Hand-over after the visit to the van builder's parts department.

They need a centre roller hinge for the sliding side door of their large panel van: the unit at the door's rear edge that carries the door along the rail in the body side. They want 50,000 a year, one hand, at €10 ex works. Our door-hardware shop would build it. Two people on one shift assemble it with bench presses, and one machining centre is free.

**Fixed by the van**
- Door: a flat 2 mm plate, 160 x 60 mm, reaching 55 mm rearward of the rear bolt. The unit sits on its outboard face, within the 60 mm height.
- Three M8 bolts come from inboard, 35.5 mm apart lengthwise: outer two 7.5 mm above the centreline, middle one 7.5 mm below. Each needs 6 mm of thread.
- Three 7 mm locating holes: one 17.5 mm under each outer bolt, one 19 mm forward of the rear bolt and 1.5 mm above the centreline.
- Rail: floor 13 mm below the centreline. Over it runs a steering channel 19 mm wide, its side faces 26 to 38 mm above the floor. On the straight its middle is 58.5 mm inboard of the plate. At the front it turns inward by 55°. The rail end admits 80 mm of carriage.
- With the door shut, the body opening's edge, 20 mm thick, stands between plate and rail.

**Use**
- Door 80 kg, half on this unit: at most 2 mm drop, no lasting bend at 600 N.
- 300 N sideways in steady running. Slams at 10 km/h must bend nothing.
- Door off: returns unaided to within 20° of its straight-rail position, swings with under 20 N at the rollers, takes 200 N there against either end of travel.
- Quiet, under 10 N drag.
- 50,000 openings of 1.2 m, -30 to +80 °C, road salt, no greasing. No chafed door paint.
- Under 1 kg.

---

**A weight hung to one side of a pivot**

Half of 80 kg is about 400 N. The rail turns 55° against the door, so an arm fixed rigidly to the door cannot follow it; the arm needs a vertical pivot. I put the pivot just behind the door plate, 65.5 mm from the rear bolt and 12 mm outboard of the plate. The steering line is then 58.5 + 12 = 70.5 mm away, and the load wheel's centre 71.5 mm. The weight tilts the pivot with 400 N x 71.5 mm = 28.6 N m. That moment sizes the pivot and its ears.

A straight arm would run through the edge of the body opening when the door is shut. I use a hook instead, with about 33 mm between its eye and its fork for the 20 mm edge.

I draw the unit with its steering side down, so the "lower" ear is the upper one in the van.

**Wheel and steering**

The rail floor is 13 mm below the bolt centreline. A 26 mm wheel therefore puts its axle on the middle plane of both arm and bracket. A plain plastic wheel on a 7 mm pin would drag with about 0.15 x 400 N x 3.5/13 = 16 N, over the limit of 10 N, so the wheel gets a bought 607 ball bearing. Its life is 50,000 x 2.4 m = 120 km, or 1.5 million turns. For quiet running, a tyre of PA6-GF30 with a 3.5 mm wall is moulded round the bearing.

One guide roller would fix the arm's position but not its direction, and the wheel would scrub in the bend. Two rollers make the arm follow the rail. They stand 50 mm apart with the wheel between them, 3 mm clear on each side in plan. Over both they measure 68 mm, against the 80 mm that the rail end admits. Ball bearings here would mean three per unit. At €10 I choose plain acetal rollers, 18 mm across, on 10 mm pins, but they drag too much: 0.15 x 300 N x 5/9 = 25 N under the full side load, over the limit. Acetal takes up little water, so a bore play of 0.25 mm is enough.

**The hooked arm**

The arm is forged in C45, 15 mm thick and about 21 mm wide at the neck. The weight acts about 50 mm from there: 20 N m over 787 mm³ is 25 MPa. A 5 mm plate hook of that width would see about 230 MPa, bend 27 times as far, and have no depth for the axle's M8 thread. At this volume the dies pay, and only the bosses, holes and axle seat are machined. The one free machining centre has about two minutes for each arm; whether that is enough is still to be worked out. The forging parts at mid thickness and has 5° of draft.

In a plain 15 mm eye, the tilt would act as two forces about 10 mm apart, 2.9 kN each. A boss on each face takes the arm to 34.7 mm, with a flanged PTFE-lined bush pressed into each end. The forces are then about 27 mm apart and 1.07 kN each, or 13 MPa on a bush. The bushes need no grease.

**Ears, pin and bracket**

The bracket is a channel pressed from 4 mm S355, 45 mm high, with an ear at each flange. The pin's head and riveted tail bring the unit to 51 mm, inside the 60 mm allowed. The flanges taper from at least 21.5 mm deep at the ears to 11.3 mm at the free end, where the moment has faded.

Each ear joins its flange through a neck of at least 14.3 x 4 mm, 15.5 mm from the pin. The pin ties the ears together, so they share the 400 N: 200 N x 15.5 mm over 38 mm³ is 81 MPa. The tilt pulls each ear sideways with 28.6 N m / 41 mm = 0.70 kN, which adds 79 MPa. In 3 mm sheet the same sum is 249 MPa, or 374 MPa at 600 N, above the 355 MPa yield. In 4 mm it is 240 MPa at 600 N. At the edge of the relief behind the ear I expect more, about 317 MPa, still to be tested.

The hinge pin has a shoulder under the upper ear. Riveting therefore clamps that ear to the pin and cannot squeeze the arm, which keeps 0.15 mm of end play on each side.

**Coming back to the straight with the door off**

Two torsion springs, one of each hand, sit round the bosses. Each is 1.6 mm music wire with 3.2 turns and gives about 4.1 N mm per degree. Wound up by 28° at the stop, the pair gives 0.23 N m; after 75° of swing, 0.85 N m. That is 12 N at the nearer guide roller.

An 8 mm stop pin in a lobe of the arm swings between two horns of the lower ear. The rest stop lies 14° beyond the straight-rail position, so the pin stays off it in normal running. The other stop is 61° the other way, past the rail's 55°. If someone leans 200 N on the farther roller, 86 mm out, the stop pin at 20 mm radius takes 0.86 kN, or 223 MPa in bending.

**Against the door**

Three nuts are projection-welded inside the web, each with 7.5 mm of thread. A 1.5 mm PA6-GF30 pad keeps the bracket off the door's paint. If the bolts clamped through that plastic it would creep and they would slacken. Each nut therefore has a 14 mm pilot that reaches through web and pad, so the preload runs steel to steel. Two pegs and a dowel, all 6.5 mm, enter the 7 mm locating holes. The dowel also grips the pad.

**Making and assembling**

The bracket comes from a progressive die, with the web's holes pierced after bending. This needs one thickness, round corners and a relief behind each ear. Pins, axle, pegs and nuts are cold-headed, so heads stay small and shoulders simple. The springs are wire-formed; the plastics are moulded. Bushes and bearing are bought.

50,000 a year is about 230 a day, or two minutes each. Riveted tails suit bench presses and save nuts and clips.

1. Weld the nuts into the bracket, rivet pegs and dowel, paint, push on the pad.
2. Press the bushes into the painted arm and screw in the axle.
3. Put on the wheel and rivet the axle over the bearing's inner ring.
4. Put the guide rollers on their pins; press in and rivet these and the stop pin.
5. Add the springs and slide the arm between the ears, which winds them up.
6. Press in the hinge pin and rivet its tail.

**Check against the brief**

- Door plate: met. The pad is 139.5 mm long, the unit 51 mm high, and threads and pegs match the pattern.
- Rail fit: met, with 18 mm rollers in the 19 mm channel and a 68 mm carriage. The treads run about 27 to 35.5 mm above the floor, within the side faces' 26 to 38 mm.
- Bend of 55°: met, 61° available.
- Body edge: 33 mm of room for 20 mm; the path through the bend is to be tried on a van.
- Drop under 2 mm: to be tested, about 1 mm expected.
- No lasting bend at 600 N: to be tested. I expect the ear reliefs to begin yielding near 670 N, a thin margin.
- 300 N sideways: met by calculation, 32 MPa in each guide pin if they share it evenly, 64 MPa if one takes it all, where a pin bends at about 560 MPa. The lower ear's neck gets 32 MPa on top of the weight's 160 MPa, against 355 MPa.
- Slam at 10 km/h: missed. The pins stand the average of about 0.9 kN, but I estimate peaks of 2.9 to 4.7 kN in a stiff rail, and a pin bends at about 2.6 kN. The rollers run 18.3 mm off the middle plane and the ears sit 20.5 mm off it, so the lower ear takes up to 4.7 kN x 38.8/41 = 4.45 kN. Sideways, that is 4.45 kN x 15.5 mm over 136 mm³, or 506 MPa in its neck, above the 355 MPa yield. Before release the pins must be made thicker and the lower ear stronger, and they, the upper ear and the arm shown to stand 4.7 kN.
- Unaided return: met by calculation, 14° from straight, where the springs give 0.23 N m against about 0.01 N m of friction under the arm's own weight. The spring margin at the stop is small if salt stiffens the pivot, which the salt test must show. With the door's weight on, pivot friction is about 2 x 1.07 kN x 0.1 x 5 mm = 1.1 N m, more than the springs give, so the rail must steer the arm.
- Swing force under 20 N: met by calculation, 12 N.
- 200 N against the stops: met by calculation, 223 MPa in the pin, of the same steel as the guide pins, and about 90 MPa in the narrower horn. The lower ear's neck sees less than half of its sheet's 355 MPa yield: 200 N x 102 mm over 136 mm³, or 150 MPa.
- Drag under 10 N: missed, with about 25 N from the guide rollers at 300 N sideways. Before release these must get rolling bearings, sealed against salt and able to stand the slam. An 18 mm roller leaves them and its tread 4 mm around a 10 mm pin, and less around a thicker one, so the fit is still to be checked. The model doesn't have these changes yet: it still has the plain rollers, the 10 mm guide pins and the lower ear that is too weak for the slam. The tyre's rolling resistance and the noise are to be tested.
- Life, temperature and salt: to be tested. The wheel's 607 is drawn with shields only and must become a sealed one first. The hinge pin's ground journal is unplated and is the place to watch.
- Door paint: the pad keeps the web off the plate, though the clamped pilots touch it; wear to be tested.
- Mass under 1 kg: about 0.86 kg estimated, to be weighed.
- €10: not costed, and to be settled before release. The riveted joints and lightly machined forging serve it, but the bearings that the guide rollers need will weigh on it.
- Two assemblers with bench presses: the joints suit them; the two-minute cycle is to be tested.

design.py (build123d, millimetres) builds the pieces and their assembly, and ends with product, the parts list, where each made piece names the folder of its shop programs. Its other words: bodies: what moves as one, the first standing still; joins: how the copies of a body hold; joints: a tree, each at 0 in the pose drawn; stops: copies that meet at the end of a range; springs: their two ends; order: each copy with the way it comes from, and how far; show: about six seconds of the product at work; stands: false if it is held, hung or bolted down; mounted: what a wall, door or bench holds; set: formed after fitting; part_of: the larger machine; carries: the load of its use; yearly: how many are made in a year; spec: the ratings, loads, sizes and flows of such a product.

FILE: design.py
import math

from build123d import *


# Bracket: the hinge axis is z, the web runs along x and faces -y
SHEET, BEND_R = 4, 3.2
HALF_H = 22.5
FACE_Y = -10.5  # the web's outer face
WEB_X0, WEB_X1 = 19, 156.5
EAR_R, EAR_X = 11, 10.5
RELIEF_X, RELIEF_R = 15.5, 2  # the relief behind each ear runs to the edge of the bend
TAPER_X0, TAPER_X1 = 25, 69
RIB_Y = 0.8  # the narrow end of a flange runs one thickness past the bend
BOLT_D, BOLT_PITCH = 8, 1.25  # M8 bolts hold the bracket to the door
BOLT_X, BOLT_STEP, BOLT_Z = 65.5, 35.5, 7.5
NUT_HOLE_D = 14.2
PEG_Z, DOWEL_AT = 10, (84.5, -1.5)
BOLTS = [(BOLT_X + i * BOLT_STEP, side * BOLT_Z) for i, side in enumerate((-1, 1, -1))]
PEGS = [(x, PEG_Z) for x, z in BOLTS if z < 0]
INNER_H = HALF_H - SHEET
FLAT_H = INNER_H - BEND_R
BEND_Y = FACE_Y + SHEET + BEND_R  # where the flat of a flange begins

# Pad
PAD_T, PAD_DEPTH, PAD_X0, PAD_X1, PAD_CORNER = 1.5, 6, 20, 159.5, 2
PAD_BOLT_D, PAD_PEG_D = 14.4, 8.6
PAD_GRIP = 0.07  # by which the notched hole is smaller than the dowel
NOTCH_W, NOTCH_L, NOTCH_ANGLE = 1.2, 9, 30
LIP_Y = FACE_Y - PAD_T + PAD_DEPTH

# Weld nuts
NUT_D, NUT_H, WELD_W, WELD_H = 16.4, 5.5, 0.8, 0.3  # body and ring projection inside the web
PILOT_D, PILOT_L = 14, SHEET + PAD_T  # the pilot reaches through the pad to the door and takes the bolt's preload
OPENING_D, OPENING_L, NUT_MOUTH = 11.5, 3, 0.5

# Pegs and dowel
PEG_D, PEG_L, PEG_TIP = 6.5, 8.5, 1
PEG_RIM_D, PEG_RIM_H = 8, 1.2
PEG_TAIL_D, PEG_HEAD_D, PEG_HEAD_H = 5, 7.5, 1.5  # riveted inside the web

# Arm: the hinge axis is z, the guide rollers lie along x
REST, SWING = 14, 75  # its angle on the stop, and its travel from there
ARM_T, FORGE_DRAFT = 15, 5
EDGE_R = 1  # the forging's edges are round
FLASH_T, FLASH_W = 0.8, 0.15  # what trimming leaves along the parting line
EYE_R, TIP_R = 13, 7
BOSS_D, BOSS_ROOT_R = 18.5, 1.3  # a boss on each face of the eye carries a bush and centres a coil
REACH, GUIDE_GAP, FORK_Y = 70.5, 50, -57.5
GUIDES = [(-GUIDE_GAP, -REACH), (0, -REACH)]

# Stop: a pin in a lobe of the arm swings between two horns of the lower ear
STOP_D, STOP_R, STOP_ANGLE, LOBE_R, HORN_R = 8, 20, 124, 8.5, 24
POCKET_R, STOP_COLLAR_D, STOP_COLLAR_H = 16.6, 11, 2
STOP_AT = tuple(Vector(STOP_R, 0).rotate(Axis.Z, STOP_ANGLE - REST))[:2]

# Stop pin and guide pins: a knurled root in the arm, and a thinner tail that is riveted over it
ROOT_D, ROOT_L, TAIL_D = 8, 10, 6
KNURL = 0.08  # by which knurls exceed their holes
RIVET_D, RIVET_H = 8.3, 1

# Pivot
PIN_D, PIN_PLAY, PIN_TAIL_D = 10, 0.03, 7  # the pin is shouldered under the upper ear
PIN_HEAD_D, PIN_HEAD_H = 14, 2.5
PIN_END_D, PIN_END_H = 8.7, 3.5
BUSH_D, BUSH_L, BUSH_FLANGE_D, BUSH_T = 12, 9, 18, 1  # flanged composite bush 10 x 12 x 9 in an H7 seat
END_PLAY = 0.15  # between each bush's flange and its ear
BOSS_Z = INNER_H - END_PLAY - BUSH_T

# Springs: one of each hand
WIRE, COIL_R, COIL_PITCH, COIL_Z = 1.6, 12, 1.8, 10.2
COIL_START, COIL_END, COIL_TURNS = 226, 300, 3  # the angles at which the legs leave a coil, and the whole turns between
ARM_LEG, HOOK_Z, WIRE_BEND_R = 23.5, 1, 2.5  # the inner leg hooks behind the arm
LEG_END_X, LEG_LIFT = 52, 2.5  # the outer leg bears on the web by its tip alone, so that all of it springs
PRELOAD = 28  # degrees by which fitting winds it up

# Load roller
TYRE_D, TYRE_W, TYRE_CROWN, TYRE_EDGE, TYRE_BORE = 26, 9.5, 0.1, 1, 17.6
BEARING_BORE, BEARING_D, BEARING_W, RING_D, SHIELD_D = 7, 19, 6, 10.8, 16.4  # 607 ball bearing
CRIMPS, CRIMP_W, CRIMP_L, CRIMP_H = 10, 0.4, 0.8, 0.5  # notches in the rolled rim of each shield
ROLLER_Y = -67
AXLE_HEAD_D, AXLE_HEAD_H = 9.5, 1.8
AXLE_D, AXLE_PITCH, AXLE_TAIL_L = 8, 1, 10  # M8 x 1 with a locking patch, tightened to 16 N m
AXLE_COLLAR_D, AXLE_AF, AXLE_HEX_L, JOURNAL_TIGHT = 11.8, 10, 5.5, 0.005  # collar with a hexagon for a 10 mm socket
SEAT_D, SEAT_Y, AXLE_MOUTH_D = 12, -56.5, 9.4  # spot face and countersink for the axle
AXLE_NECK_D = AXLE_D - 0.65 * AXLE_PITCH
TAP_L, AXLE_HOLE_L = AXLE_TAIL_L + 1.5 * AXLE_PITCH, AXLE_TAIL_L + 3 * AXLE_PITCH
COLLAR_L = SEAT_Y - ROLLER_Y - BEARING_W / 2

# Guide rollers
GUIDE_D, GUIDE_L, TREAD_L, TREAD_EDGE_D, NECK_D, NECK_R = 18, 14.7, 8.5, 16.8, 13, 1.8
GUIDE_FLOAT, GUIDE_PLAY = 0.35, 0.25
MOULD_TAPER = 0.01  # draft in the bore
JOURNAL_D, GUIDE_HEAD_D, GUIDE_HEAD_H = 10, 13, 2  # shouldered pin
POCKET_D, POCKET_H = 13.8, 2.4  # the pin's head lies sunk in the roller
JOURNAL_L = GUIDE_L - POCKET_H + GUIDE_FLOAT


def polar(r, aside, angle, radius):
    """A corner r out along a ray from the hinge axis, and aside from it."""
    return (*tuple(Vector(r, aside).rotate(Axis.Z, angle))[:2], radius)


# The flanges' corners (x, y, radius), from the free end round the ear to the web
RIB = [(WEB_X1, BEND_Y, 0), (WEB_X1, RIB_Y, 2), (TAPER_X1, RIB_Y, 80)]
UPPER_EAR = [(TAPER_X0, EAR_R, 30), (-EAR_R, EAR_R, EAR_R), (-EAR_R, -EAR_R, EAR_R)]
LOWER_EAR = [polar(HORN_R, -STOP_D / 2, STOP_ANGLE - SWING, 2), polar(POCKET_R, -STOP_D / 2, STOP_ANGLE - SWING, 3.8), polar(17, 0, STOP_ANGLE - SWING / 2, 12),
             polar(POCKET_R, STOP_D / 2, STOP_ANGLE, 3.8), polar(HORN_R, STOP_D / 2, STOP_ANGLE, 2), polar(HORN_R, EAR_R, STOP_ANGLE, 3),
             (-EAR_R * math.tan(math.radians(90 - STOP_ANGLE / 2)), -EAR_R, EAR_R)]
RELIEF = [(EAR_X, -EAR_R, 2), (RELIEF_X, BEND_Y, 2.5)]


def rounded(corners):
    """A face from corners (x, y, radius)."""
    with BuildSketch() as outline:
        with BuildLine():
            FilletPolyline(*[c[:2] for c in corners], radius=[c[2] for c in corners], close=True)
        make_face()
    return outline.sketch


def turned(corners):
    """A solid of revolution about z from corners (r, z, radius)."""
    with BuildPart() as body:
        with BuildSketch(Plane.XZ):
            add(rounded(corners))
        revolve(axis=Axis.Z)
    return body.part


def channel(grow, end_y):
    """The section inside the bracket's outer face, grown by an offset and cut off at end_y."""
    with BuildSketch() as section:
        with Locations((FACE_Y + HALF_H, 0)):
            RectangleRounded(2 * (HALF_H + grow), 2 * (HALF_H + grow), BEND_R + SHEET + grow)
        split(bisect_by=Plane.YZ.offset(end_y), keep=Keep.BOTTOM)
    return section.sketch


def make_bracket():
    with BuildPart() as bracket:
        with BuildSketch(Plane.YZ.offset(WEB_X1)):  # web and bends
            add(channel(0, BEND_Y))
            add(channel(-SHEET, BEND_Y), mode=Mode.SUBTRACT)
        extrude(amount=WEB_X0 - RELIEF_R - WEB_X1)
        with BuildSketch():  # the web's end runs round into the reliefs
            with Locations((WEB_X0, BEND_Y)):
                RectangleRounded(WEB_X0, HALF_H, RELIEF_R, align=Align.MAX)
        extrude(amount=HALF_H, both=True, mode=Mode.SUBTRACT)
        for z, ear, hole in ((INNER_H, UPPER_EAR, PIN_TAIL_D), (-HALF_H, LOWER_EAR, PIN_D)):  # flanges and ears
            with BuildSketch(Plane.XY.offset(z)):
                add(rounded(RIB + ear + RELIEF))
                Circle(hole / 2, mode=Mode.SUBTRACT)
            extrude(amount=SHEET)
        with Locations(Plane.XZ.offset(-FACE_Y)):
            with Locations(*BOLTS):
                Hole(NUT_HOLE_D / 2, SHEET)
            with Locations(*PEGS, DOWEL_AT):
                Hole(PEG_TAIL_D / 2, SHEET)
    return bracket.part


def nut_profile():
    """From the back of the body, over the ring projection and the pilot, to the floor of the opening."""
    r, pilot, ring, back = NUT_D / 2, PILOT_D / 2, (NUT_D + NUT_HOLE_D) / 4, -NUT_H
    return [(r, back, 0.5), (r, -WELD_H, 0), (ring + WELD_W / 2, -WELD_H, 0), (ring + WELD_W / 8, 0, 0), (ring - WELD_W / 8, 0, 0), (ring - WELD_W / 2, -WELD_H, 0),
            (pilot, -WELD_H, 0), (pilot, PILOT_L, 0), (OPENING_D / 2, PILOT_L, 0), (OPENING_D / 2, PILOT_L - OPENING_L, 0.3)]


def make_weld_nut():
    """It stands on its ring projection, whose collapse in welding is left out"""
    r, floor = BOLT_D / 2, PILOT_L - OPENING_L
    return turned([(r, -NUT_H, 0), *nut_profile(), (r + NUT_MOUTH, floor, 0), (r, floor - NUT_MOUTH, 0)])


def make_pad():
    with BuildPart() as pad:
        with BuildSketch(Plane.YZ.offset(PAD_X0)):
            add(channel(PAD_T, LIP_Y))
            add(channel(0, LIP_Y), mode=Mode.SUBTRACT)
        extrude(amount=PAD_X1 - PAD_X0)
        with BuildSketch():  # the lips' corners at the free end
            add(rounded([(PAD_X0, FACE_Y - PAD_T, 0), (PAD_X1, FACE_Y - PAD_T, 0), (PAD_X1, LIP_Y, PAD_CORNER), (PAD_X0, LIP_Y, 0)]))
        extrude(amount=HALF_H + PAD_T, both=True, mode=Mode.INTERSECT)
        with BuildSketch(Plane.XZ.offset(-FACE_Y)):
            with Locations(*BOLTS):
                Circle(PAD_BOLT_D / 2)
            with Locations(*PEGS):
                Circle(PAD_PEG_D / 2)
            with Locations(DOWEL_AT):  # a tight, notched hole grips the dowel
                Circle((PEG_D - PAD_GRIP) / 2)
                for angle in (NOTCH_ANGLE, NOTCH_ANGLE + 90):
                    SlotOverall(NOTCH_L, NOTCH_W, rotation=angle)
        extrude(amount=PAD_T, mode=Mode.SUBTRACT)
    return pad.part


def peg_profile(rim):
    """From the shoulder on the web to the tip; a rim lies sunk in the pad."""
    r, top = PEG_D / 2, PAD_T + PEG_L
    foot = [(PEG_RIM_D / 2, 0, 0), (PEG_RIM_D / 2, PEG_RIM_H, 0.3), (r, PEG_RIM_H, 0.3)] if rim else [(r, 0, 0)]
    return [*foot, (r, top, PEG_TIP), (0, top, 0)]


def make_peg(rim=True):
    end = -SHEET - PEG_HEAD_H
    return turned([(0, end, 0), (PEG_HEAD_D / 2, end, 0.8), (PEG_HEAD_D / 2, -SHEET, 0), (PEG_TAIL_D / 2, -SHEET, 0), (PEG_TAIL_D / 2, 0, 0), *peg_profile(rim)])


def make_dowel():
    return make_peg(rim=False)


def arm_outline():
    """The arm at its parting line."""
    left, lobe_x, lobe_y = -GUIDE_GAP, STOP_AT[0] - LOBE_R, STOP_AT[1] + LOBE_R
    with BuildSketch() as outline:
        add(rounded([(EYE_R, 0, 0), (EYE_R, 5, 12), (STOP_AT[0] + 5, lobe_y, LOBE_R), (lobe_x, lobe_y, LOBE_R), (lobe_x, EYE_R, 3),  # lobe
                     (-27, EYE_R, 28), (-52, -1.5, 26), (-56, -26.5, 10), (-52, -37, 12), (left - TIP_R, -66, 30),  # back
                     (left - TIP_R, -REACH, 0), (left + TIP_R, -REACH, 0), (left + TIP_R, FORK_Y, 6),  # fork
                     (-TIP_R, FORK_Y, 3), (-TIP_R, -REACH, 0), (TIP_R, -REACH, 0), (TIP_R, -68, 20), (8.5, -46.5, 16),
                     (-19, -46, 7), (-35.5, -18, 7), (-10, -2, 0)]))  # throat
        Circle(EYE_R)
        with Locations(*GUIDES):
            Circle(TIP_R)
        fillet(outline.vertices().sort_by_distance((-EYE_R, -3, 0))[0], 4)
    return outline.sketch


def arm_forging(stock=0):
    """With that much stock on the end of each boss."""
    lean, top = math.tan(math.radians(FORGE_DRAFT)), BOSS_Z + stock
    with BuildPart() as body:
        extrude(arm_outline(), ARM_T / 2, dir=(0, 0, 1))
        draft(body.faces().filter_by(Plane.XY, reverse=True), Plane.XY, FORGE_DRAFT)
        fillet(body.faces().sort_by(Axis.Z)[-1].edges(), EDGE_R)
        root = BOSS_D / 2 + (BOSS_Z - ARM_T / 2) * lean
        add(turned([(0, 0, 0), (root + BOSS_ROOT_R, 0, 0), (root + BOSS_ROOT_R, ARM_T / 2, 0), (root, ARM_T / 2, BOSS_ROOT_R),
                    (BOSS_D / 2 - stock * lean, top, stock), (0, top, 0)]))
        mirror(about=Plane.XY)
    return body.part


def make_arm():
    with BuildPart() as arm:
        add(arm_forging())
        with BuildSketch():
            offset(arm_outline(), FLASH_W)
        extrude(amount=FLASH_T / 2, both=True)
        with Locations(Plane.XY.offset(BOSS_Z), Plane.YX.offset(BOSS_Z)):
            CounterSinkHole(BUSH_D / 2, BUSH_D / 2 + BUSH_T, counter_sink_angle=90)
        with Locations(*[Pos(x, y, -ARM_T / 2) * Rot(180, 0, 0) for x, y in (*GUIDES, STOP_AT)]):
            Hole(ROOT_D / 2, ROOT_L)
            with Locations((0, 0, -ROOT_L)):
                CounterSinkHole(TAIL_D / 2, ROOT_D / 2, ARM_T - ROOT_L, counter_sink_angle=118)
        with Locations(Plane.XZ.offset(-SEAT_Y) * Pos(-GUIDE_GAP / 2, 0)):
            Cylinder(SEAT_D / 2, COLLAR_L, align=(Align.CENTER, Align.CENTER, Align.MIN), mode=Mode.SUBTRACT)
            CounterSinkHole(AXLE_D / 2, AXLE_MOUTH_D / 2, TAP_L, counter_sink_angle=90)
            Hole((AXLE_D - AXLE_PITCH) / 2, AXLE_HOLE_L)
    return arm.part


def make_bush():
    end = BUSH_T - BUSH_L
    return turned([(PIN_D / 2, end, 0), (BUSH_D / 2 - 0.2, end, 0), (BUSH_D / 2, end + 0.6, 0), (BUSH_D / 2, 0, 0), (BUSH_FLANGE_D / 2, 0, 0),
                   (BUSH_FLANGE_D / 2, BUSH_T, 0), (PIN_D / 2, BUSH_T, 0.9)])


def hinge_pin_profile():
    """From the head, past the knurl in the lower ear, to the shoulder under the upper ear."""
    r, crest, end = (PIN_D - PIN_PLAY) / 2, (PIN_D + KNURL) / 2, -HALF_H - PIN_HEAD_H
    return [(0, end, 0), (PIN_HEAD_D / 2, end, 0.8), (PIN_HEAD_D / 2, -HALF_H, 0), (crest, -HALF_H, 0), (crest, -INNER_H - 0.5, 0),
            (r, -INNER_H, 0), (r, INNER_H - 0.4, 0), (r - 0.3, INNER_H, 0)]


def make_hinge_pin():
    r, top = PIN_TAIL_D / 2, HALF_H + PIN_END_H
    return turned([*hinge_pin_profile(), (r, INNER_H, 0), (r, HALF_H, 0), (PIN_END_D / 2, HALF_H, 0), (PIN_END_D / 2, top, 0.4), (0, top, 0)])


def root_profile():
    """From a pin's shoulder, which bears on the arm at z = 0, along its knurl."""
    crest = (ROOT_D + KNURL) / 2
    return [(crest, 0, 0), (crest, ROOT_L - 1, 0), (TAIL_D / 2, ROOT_L + 0.5, 0)]


def riveted(corners):
    """A pin that is pressed into the arm from below and riveted over it."""
    top = ARM_T + RIVET_H
    return turned([*corners, *root_profile(), (TAIL_D / 2, ARM_T, 0), (RIVET_D / 2, ARM_T, 0), (RIVET_D / 2, top, 0.5), (0, top, 0)])


def stop_pin_profile():
    """From the end that meets the horns to the collar."""
    r, collar, end = STOP_D / 2, STOP_COLLAR_D / 2, ARM_T / 2 - HALF_H
    return [(0, end, 0), (r, end, 0.5), (r, -STOP_COLLAR_H, 0.8), (collar, -STOP_COLLAR_H, 0.5), (collar, 0, 0)]


def make_stop_pin():
    return riveted(stop_pin_profile())


def spring_path():
    """The upper spring: its turns, the corners from the hook's tip to the coil, and those from the coil to the other tip."""
    turns = COIL_TURNS + (COIL_END - COIL_START) / 360
    start = Vector(COIL_R, 0, COIL_Z).rotate(Axis.Z, COIL_START)
    corner = start - Vector(0, 1, 0).rotate(Axis.Z, COIL_START) * ARM_LEG
    end = Vector(COIL_R, 0, COIL_Z + turns * COIL_PITCH).rotate(Axis.Z, COIL_END)
    way = Vector(0, 1, 0).rotate(Axis.Z, COIL_END)
    seat_y = BEND_Y - math.sqrt((BEND_R - WIRE / 2) ** 2 - (end.Z - FLAT_H) ** 2)  # the tip lies in the bend of the channel
    knee = end + way * ((seat_y + LEG_LIFT - end.Y) / way.Y)
    return turns, [Vector(corner.X, corner.Y, HOOK_Z), corner, start], [end, knee, Vector(LEG_END_X, seat_y, knee.Z)]


def make_spring():
    turns, inner, outer = spring_path()
    with BuildPart() as spring:
        with BuildLine() as path:
            FilletPolyline(*inner, radius=WIRE_BEND_R)
            add(Helix(COIL_PITCH, turns * COIL_PITCH, COIL_R, (0, 0, COIL_Z), mode=Mode.PRIVATE).rotate(Axis.Z, COIL_START))
            FilletPolyline(*outer, radius=WIRE_BEND_R)
        with BuildSketch(Plane(inner[0])):
            Circle(WIRE / 2)
        sweep(path=path.wire(), is_frenet=True)
    return spring.part


def make_lower_spring():
    return make_spring().mirror(Plane.XY)


def make_inner_ring():
    return turned([(BEARING_BORE / 2, 0, 0), (RING_D / 2, 0, 0), (RING_D / 2, BEARING_W, 0), (BEARING_BORE / 2, BEARING_W, 0)])


def make_outer_ring():
    """One solid with its balls, cage and shields"""
    bore, r, rim, shield = RING_D / 2 + 0.03, BEARING_D / 2, SHIELD_D / 2, 0.2
    fold, floor = rim - CRIMP_L, shield + CRIMP_H
    side = [(bore, shield, 0), (fold - 0.5, shield, 0), (fold - 0.3, floor, 0), (fold, floor, 0), (fold, shield, 0), (rim, shield, 0), (rim, 0, 0), (r, 0, 0.3)]
    with BuildPart() as ring:
        add(turned(side + [(x, BEARING_W - z, radius) for x, z, radius in reversed(side)]))
        with Locations((0, 0, 0), (0, 0, BEARING_W)):
            with PolarLocations(fold + 0.3, CRIMPS):
                Box(CRIMP_L, CRIMP_W, 2 * floor, mode=Mode.SUBTRACT)
    return ring.part


def make_tyre():
    """Its lips reach over both faces of the outer ring."""
    r, bore, lip = TYRE_D / 2, TYRE_BORE / 2, (TYRE_W - BEARING_W) / 2
    with BuildPart() as tyre:
        with BuildSketch(Plane.XZ) as section:
            with BuildLine():
                tread = ThreePointArc((r - TYRE_CROWN, -lip), (r, BEARING_W / 2), (r - TYRE_CROWN, BEARING_W + lip))
                Polyline(tread @ 1, (bore, BEARING_W + lip), (bore, -lip), tread @ 0)
            make_face()
            fillet(section.vertices(), TYRE_EDGE)
        revolve(axis=Axis.Z)
        add(make_outer_ring(), mode=Mode.SUBTRACT)
    return tyre.part


def axle_profile():
    """From the threaded tail in the arm to the end of the bearing's journal."""
    r, neck, collar, journal = AXLE_D / 2, AXLE_NECK_D / 2, AXLE_COLLAR_D / 2, (BEARING_BORE + JOURNAL_TIGHT) / 2
    end, run_out = -COLLAR_L - AXLE_TAIL_L, -COLLAR_L - AXLE_PITCH
    return [(0, end, 0), (r - 0.5, end, 0), (r, end + 0.5, 0), (r, run_out, 0), (neck, run_out, 0), (neck, -COLLAR_L, 0), (collar, -COLLAR_L, 0),
            (collar, -0.5, 0), (AXLE_AF / 2, 0, 0), (journal, 0, 0), (journal, BEARING_W, 0)]


def with_hexagon(corners):
    """An axle with the hexagon on its collar."""
    with BuildPart() as axle:
        add(turned(corners))
        with BuildSketch():
            Circle(AXLE_COLLAR_D)
            RegularPolygon(AXLE_AF / 2, 6, major_radius=False, mode=Mode.SUBTRACT)
        extrude(amount=-AXLE_HEX_L, mode=Mode.SUBTRACT)
    return axle.part


def make_axle():
    r, top = AXLE_HEAD_D / 2, BEARING_W + AXLE_HEAD_H
    return with_hexagon([*axle_profile(), (r, BEARING_W, 0), (r, top - 0.8, 0), (r - 0.8, top, 0), (0, top, 0)])

def make_guide_roller():
    bore, edge, neck = (JOURNAL_D + GUIDE_PLAY) / 2, TREAD_EDGE_D / 2, NECK_D / 2
    with BuildPart() as roller:
        with BuildSketch(Plane.XZ) as section:
            with BuildLine():
                tread = ThreePointArc((edge, 0), (GUIDE_D / 2, TREAD_L / 2), (edge, TREAD_L))
                Polyline(tread @ 1, (neck, TREAD_L), (neck - 0.1, GUIDE_L), (bore + GUIDE_L * MOULD_TAPER, GUIDE_L), (bore, POCKET_H),
                         (POCKET_D / 2 - 0.1, POCKET_H), (POCKET_D / 2, 0), tread @ 0)
            make_face()
            fillet(section.vertices().sort_by_distance((neck, TREAD_L, 0))[0], NECK_R)
            fillet(section.vertices().sort_by_distance((edge, 0, 0))[0], 0.6)
        revolve(axis=Axis.Z)
    return roller.part

def guide_pin_profile():
    """From the head to the shoulder."""
    end = -JOURNAL_L - GUIDE_HEAD_H
    return [(0, end, 0), (GUIDE_HEAD_D / 2, end, 0.6), (GUIDE_HEAD_D / 2, -JOURNAL_L, 0), (JOURNAL_D / 2, -JOURNAL_L, 0), (JOURNAL_D / 2, 0, 0)]


def make_guide_pin():
    return riveted(guide_pin_profile())


DOOR = Pos(0, 0, HALF_H + PIN_HEAD_H)
ARM = DOOR * Rot(0, 0, REST)
FACE = DOOR * Pos(0, FACE_Y, 0) * Rot(90, 0, 0)
WHEEL = ARM * Pos(-GUIDE_GAP / 2, ROLLER_Y + BEARING_W / 2, 0) * Rot(90, 0, 0)
TIPS = [ARM * Pos(x, y, -ARM_T / 2) for x, y in GUIDES]

if __name__ == "__main__":
    nut, peg, bush, guide_pin, guide_roller = make_weld_nut(), make_peg(), make_bush(), make_guide_pin(), make_guide_roller()
    assembly = Compound(children=[
        DOOR * make_bracket(),  # Bracket-1
        *[FACE * Pos(x, z, -SHEET) * nut for x, z in BOLTS],  # Weld nut
        DOOR * make_pad(),  # Pad-1
        *[FACE * Pos(x, z) * peg for x, z in PEGS],  # Peg
        FACE * Pos(*DOWEL_AT) * make_dowel(),  # Dowel-1
        DOOR * make_hinge_pin(),  # Hinge pin-1
        DOOR * make_spring(),  # Spring-1
        DOOR * make_lower_spring(),  # Lower spring-1
        ARM * make_arm(),  # Arm-1
        *[ARM * Rot(flip, 0, 0) * Pos(0, 0, BOSS_Z) * bush for flip in (0, 180)],  # Bush
        ARM * Pos(*STOP_AT, -ARM_T / 2) * make_stop_pin(),  # Stop pin-1
        WHEEL * make_axle(),  # Axle-1
        WHEEL * make_inner_ring(),  # Inner ring-1
        WHEEL * make_outer_ring(),  # Outer ring-1
        WHEEL * make_tyre(),  # Tyre-1
        *[tip * guide_pin for tip in TIPS],  # Guide pin
        *[tip * Pos(0, 0, -GUIDE_L - GUIDE_FLOAT) * guide_roller for tip in TIPS],  # Guide roller
    ])


def at(place, *point):
    return list((place * Pos(*point or (0, 0, 0))).position)


UP, DOWN, FRONT = [0, 0, 1], [0, 0, -1], [0, -1, 0]
AXLE_WAY = list(Vector(FRONT).rotate(Axis.Z, REST))
NUTS = ["Weld nut-1", "Weld nut-2", "Weld nut-3"]
DOOR_LOAD = 400  # newtons: half of an 80 kg door
GUIDE_LOAD = 150  # newtons across the rail, on each guide roller, in steady running
HAND = 200  # newtons at the rollers, against a stop
PINS = ["Guide pin-1", "Guide pin-2", "Stop pin-1"]
AXLE_THREAD = {"d": AXLE_D, "pitch": AXLE_PITCH}
_, (HOOK, *_), (*_, LEG) = spring_path()

product = {
    "name": "Sliding door centre roller hinge",
    "yearly": 50000,
    "part_of": "van sliding door",
    "stands": False,
    "mounted": ["Bracket-1"],
    "pieces": {
        "Bracket": {"folder": "bracket", "material": "structural steel S355", "finish": "#1e1d1c paint"},  # S355MC cold-forming strip, which bends to half its thickness
        "Weld nut": {"folder": "weld_nut", "material": "cold-heading steel C10C", "finish": "#1e1d1c paint"},
        "Pad": {"folder": "pad", "material": "PA6-GF30", "finish": "#1c1c1f plastic"},
        "Peg": {"folder": "peg", "material": "cold-heading steel C10C", "finish": "#1e1d1c paint", "set": True},
        "Dowel": {"folder": "dowel", "material": "cold-heading steel C10C", "finish": "#1e1d1c paint", "set": True},
        "Hinge pin": {"folder": "hinge_pin", "material": "bolt steel 23MnB4", "finish": "zinc steel", "set": True},
        "Spring": {"folder": "spring", "material": "spring steel", "finish": "zinc steel"},  # music wire EN 10270-1 DH, 2050 MPa at least
        "Lower spring": {"folder": "lower_spring", "material": "spring steel", "finish": "zinc steel"},
        "Arm": {"folder": "arm", "material": "steel C45", "finish": "#1e1d1c paint",
                "threads": [{**AXLE_THREAD, "male": False, "from": [-GUIDE_GAP / 2, SEAT_Y, 0], "to": [-GUIDE_GAP / 2, SEAT_Y + TAP_L, 0]}]},
        "Bush": {"bought": "flanged composite bush 10 x 12 x 9, flange 18", "material": "mild steel strip with sintered bronze and PTFE lining", "finish": "tin-plated steel", "grams": 3.39},
        "Stop pin": {"folder": "stop_pin", "material": "bolt steel 23MnB4", "finish": "zinc steel", "set": True},
        "Axle": {"folder": "axle", "material": "bolt steel 23MnB4", "finish": "zinc steel", "set": True,
                 "threads": [{**AXLE_THREAD, "male": True, "from": [0, 0, -COLLAR_L - AXLE_PITCH], "to": [0, 0, -COLLAR_L - AXLE_TAIL_L]}]},
        "Inner ring": {"bought": "BEARING 607"},
        "Outer ring": {"bought": "BEARING 607"},
        "Tyre": {"folder": "tyre", "material": "PA6-GF30", "finish": "#d9d2ae plastic"},
        "Guide pin": {"folder": "guide_pin", "material": "bolt steel 23MnB4", "finish": "zinc steel", "set": True},
        "Guide roller": {"folder": "guide_roller", "material": "acetal (POM)", "finish": "#1a1a1a plastic"},
    },
    "bodies": {
        "bracket": ["Bracket-1"],
        "arm": ["Arm-1", "Bush-1", "Bush-2", "Stop pin-1", "Axle-1", "Inner ring-1", "Guide pin-1", "Guide pin-2"],
        "load roller": ["Outer ring-1", "Tyre-1"],
        "guide 1": ["Guide roller-1"],
        "guide 2": ["Guide roller-2"],
    },
    "joins": [
        *[[nut, "Bracket-1", "weld"] for nut in NUTS],  # projection welds
        *[[rivet, "Bracket-1", "stake"] for rivet in ("Peg-1", "Peg-2", "Dowel-1", "Hinge pin-1")],
        ["Hinge pin-1", "Bracket-1", "press"],  # its knurl in the lower ear
        ["Pad-1", "Dowel-1", "press"],
        *[[copy, "Arm-1", "press"] for copy in ("Bush-1", "Bush-2", *PINS)],
        *[[pin, "Arm-1", "stake"] for pin in PINS],
        ["Axle-1", "Inner ring-1", "stake"],
        ["Tyre-1", "Outer ring-1", "overmould"],
    ],
    "joints": [
        {"name": "swivel", "type": "hinge", "on": "bracket", "moves": "arm", "at": at(DOOR), "axis": DOWN, "range": [0, SWING]},
        {"name": "roll", "type": "hinge", "on": "arm", "moves": "load roller", "at": at(WHEEL, 0, 0, BEARING_W / 2), "axis": AXLE_WAY},
        *[{"name": f"spin {i}", "type": "hinge", "on": "arm", "moves": f"guide {i}", "at": at(tip, 0, 0, -JOURNAL_L / 2), "axis": UP} for i, tip in enumerate(TIPS, 1)],
    ],
    "stops": [{"joint": "swivel", "at": angle, "between": ["Stop pin-1", "Bracket-1"]} for angle in (0, SWING)],
    "springs": [{"copy": copy, "from": ["bracket", at(DOOR, LEG.X, LEG.Y, side * LEG.Z)], "to": ["arm", at(DOOR, HOOK.X, HOOK.Y, side * HOOK.Z)]}
                for copy, side in (("Spring-1", 1), ("Lower spring-1", -1))],
    "order": [
        {"put": ["Bracket-1"]},
        {"put": NUTS, "from": [0, 1, 0], "travel": 30},
        {"put": ["Peg-1", "Peg-2", "Dowel-1"], "from": FRONT, "travel": 20},
        {"put": ["Pad-1"], "from": FRONT, "travel": 20},  # after the bracket is painted with its nuts and pegs
        {"group": "roller", "steps": [
            {"put": ["Inner ring-1", "Outer ring-1"]},
            {"put": ["Tyre-1"], "from": AXLE_WAY, "travel": 15}]},  # not pushed on but moulded round the bearing
        {"group": "carriage", "steps": [
            {"put": ["Arm-1"]},
            {"put": ["Bush-1"], "from": UP, "travel": 15},
            {"put": ["Bush-2"], "from": DOWN, "travel": 15},
            {"put": ["Axle-1"], "from": AXLE_WAY, "travel": 35},
            {"put": ["@roller"], "from": AXLE_WAY, "travel": 35},
            {"put": ["Guide roller-1", "Guide roller-2"], "from": DOWN, "travel": 20},
            {"put": PINS, "from": DOWN, "travel": 40},
            {"put": ["Spring-1"], "from": UP, "travel": 25},
            {"put": ["Lower spring-1"], "from": DOWN, "travel": 30}]},
        {"put": ["@carriage"], "path": [list(Vector(HORN_R, 0).rotate(Axis.Z, STOP_ANGLE)), [-80, 0, 0]]},  # pushing it home winds the springs up against the web
        {"put": ["Hinge pin-1"], "from": DOWN, "travel": 60},
    ],
    "show": [
        {"move": {"roll": 720, "spin 1": 1040, "spin 2": 1040}, "seconds": 1.5, "steady": True},
        {"move": {"swivel": 70, "roll": 1080, "spin 1": 1560, "spin 2": 1560}, "seconds": 1.5},
        {"move": {"swivel": 0, "roll": 720, "spin 1": 1040, "spin 2": 1040}, "seconds": 1.5},
        {"move": {"roll": 0, "spin 1": 0, "spin 2": 0}, "seconds": 1.5, "steady": True},
    ],
    "carries": [{"on": ["Tyre-1"], "newtons": DOOR_LOAD}],
    "spec": {
        "loads": [{"on": "Tyre-1", "newtons": DOOR_LOAD, "way": DOWN},
                  *[{"on": f"Guide roller-{i}", "newtons": GUIDE_LOAD, "way": AXLE_WAY} for i in (1, 2)],
                  {"joint": "swivel", "newtons": HAND}],
        "mates": [[nut, "M8"] for nut in NUTS],
    },
}
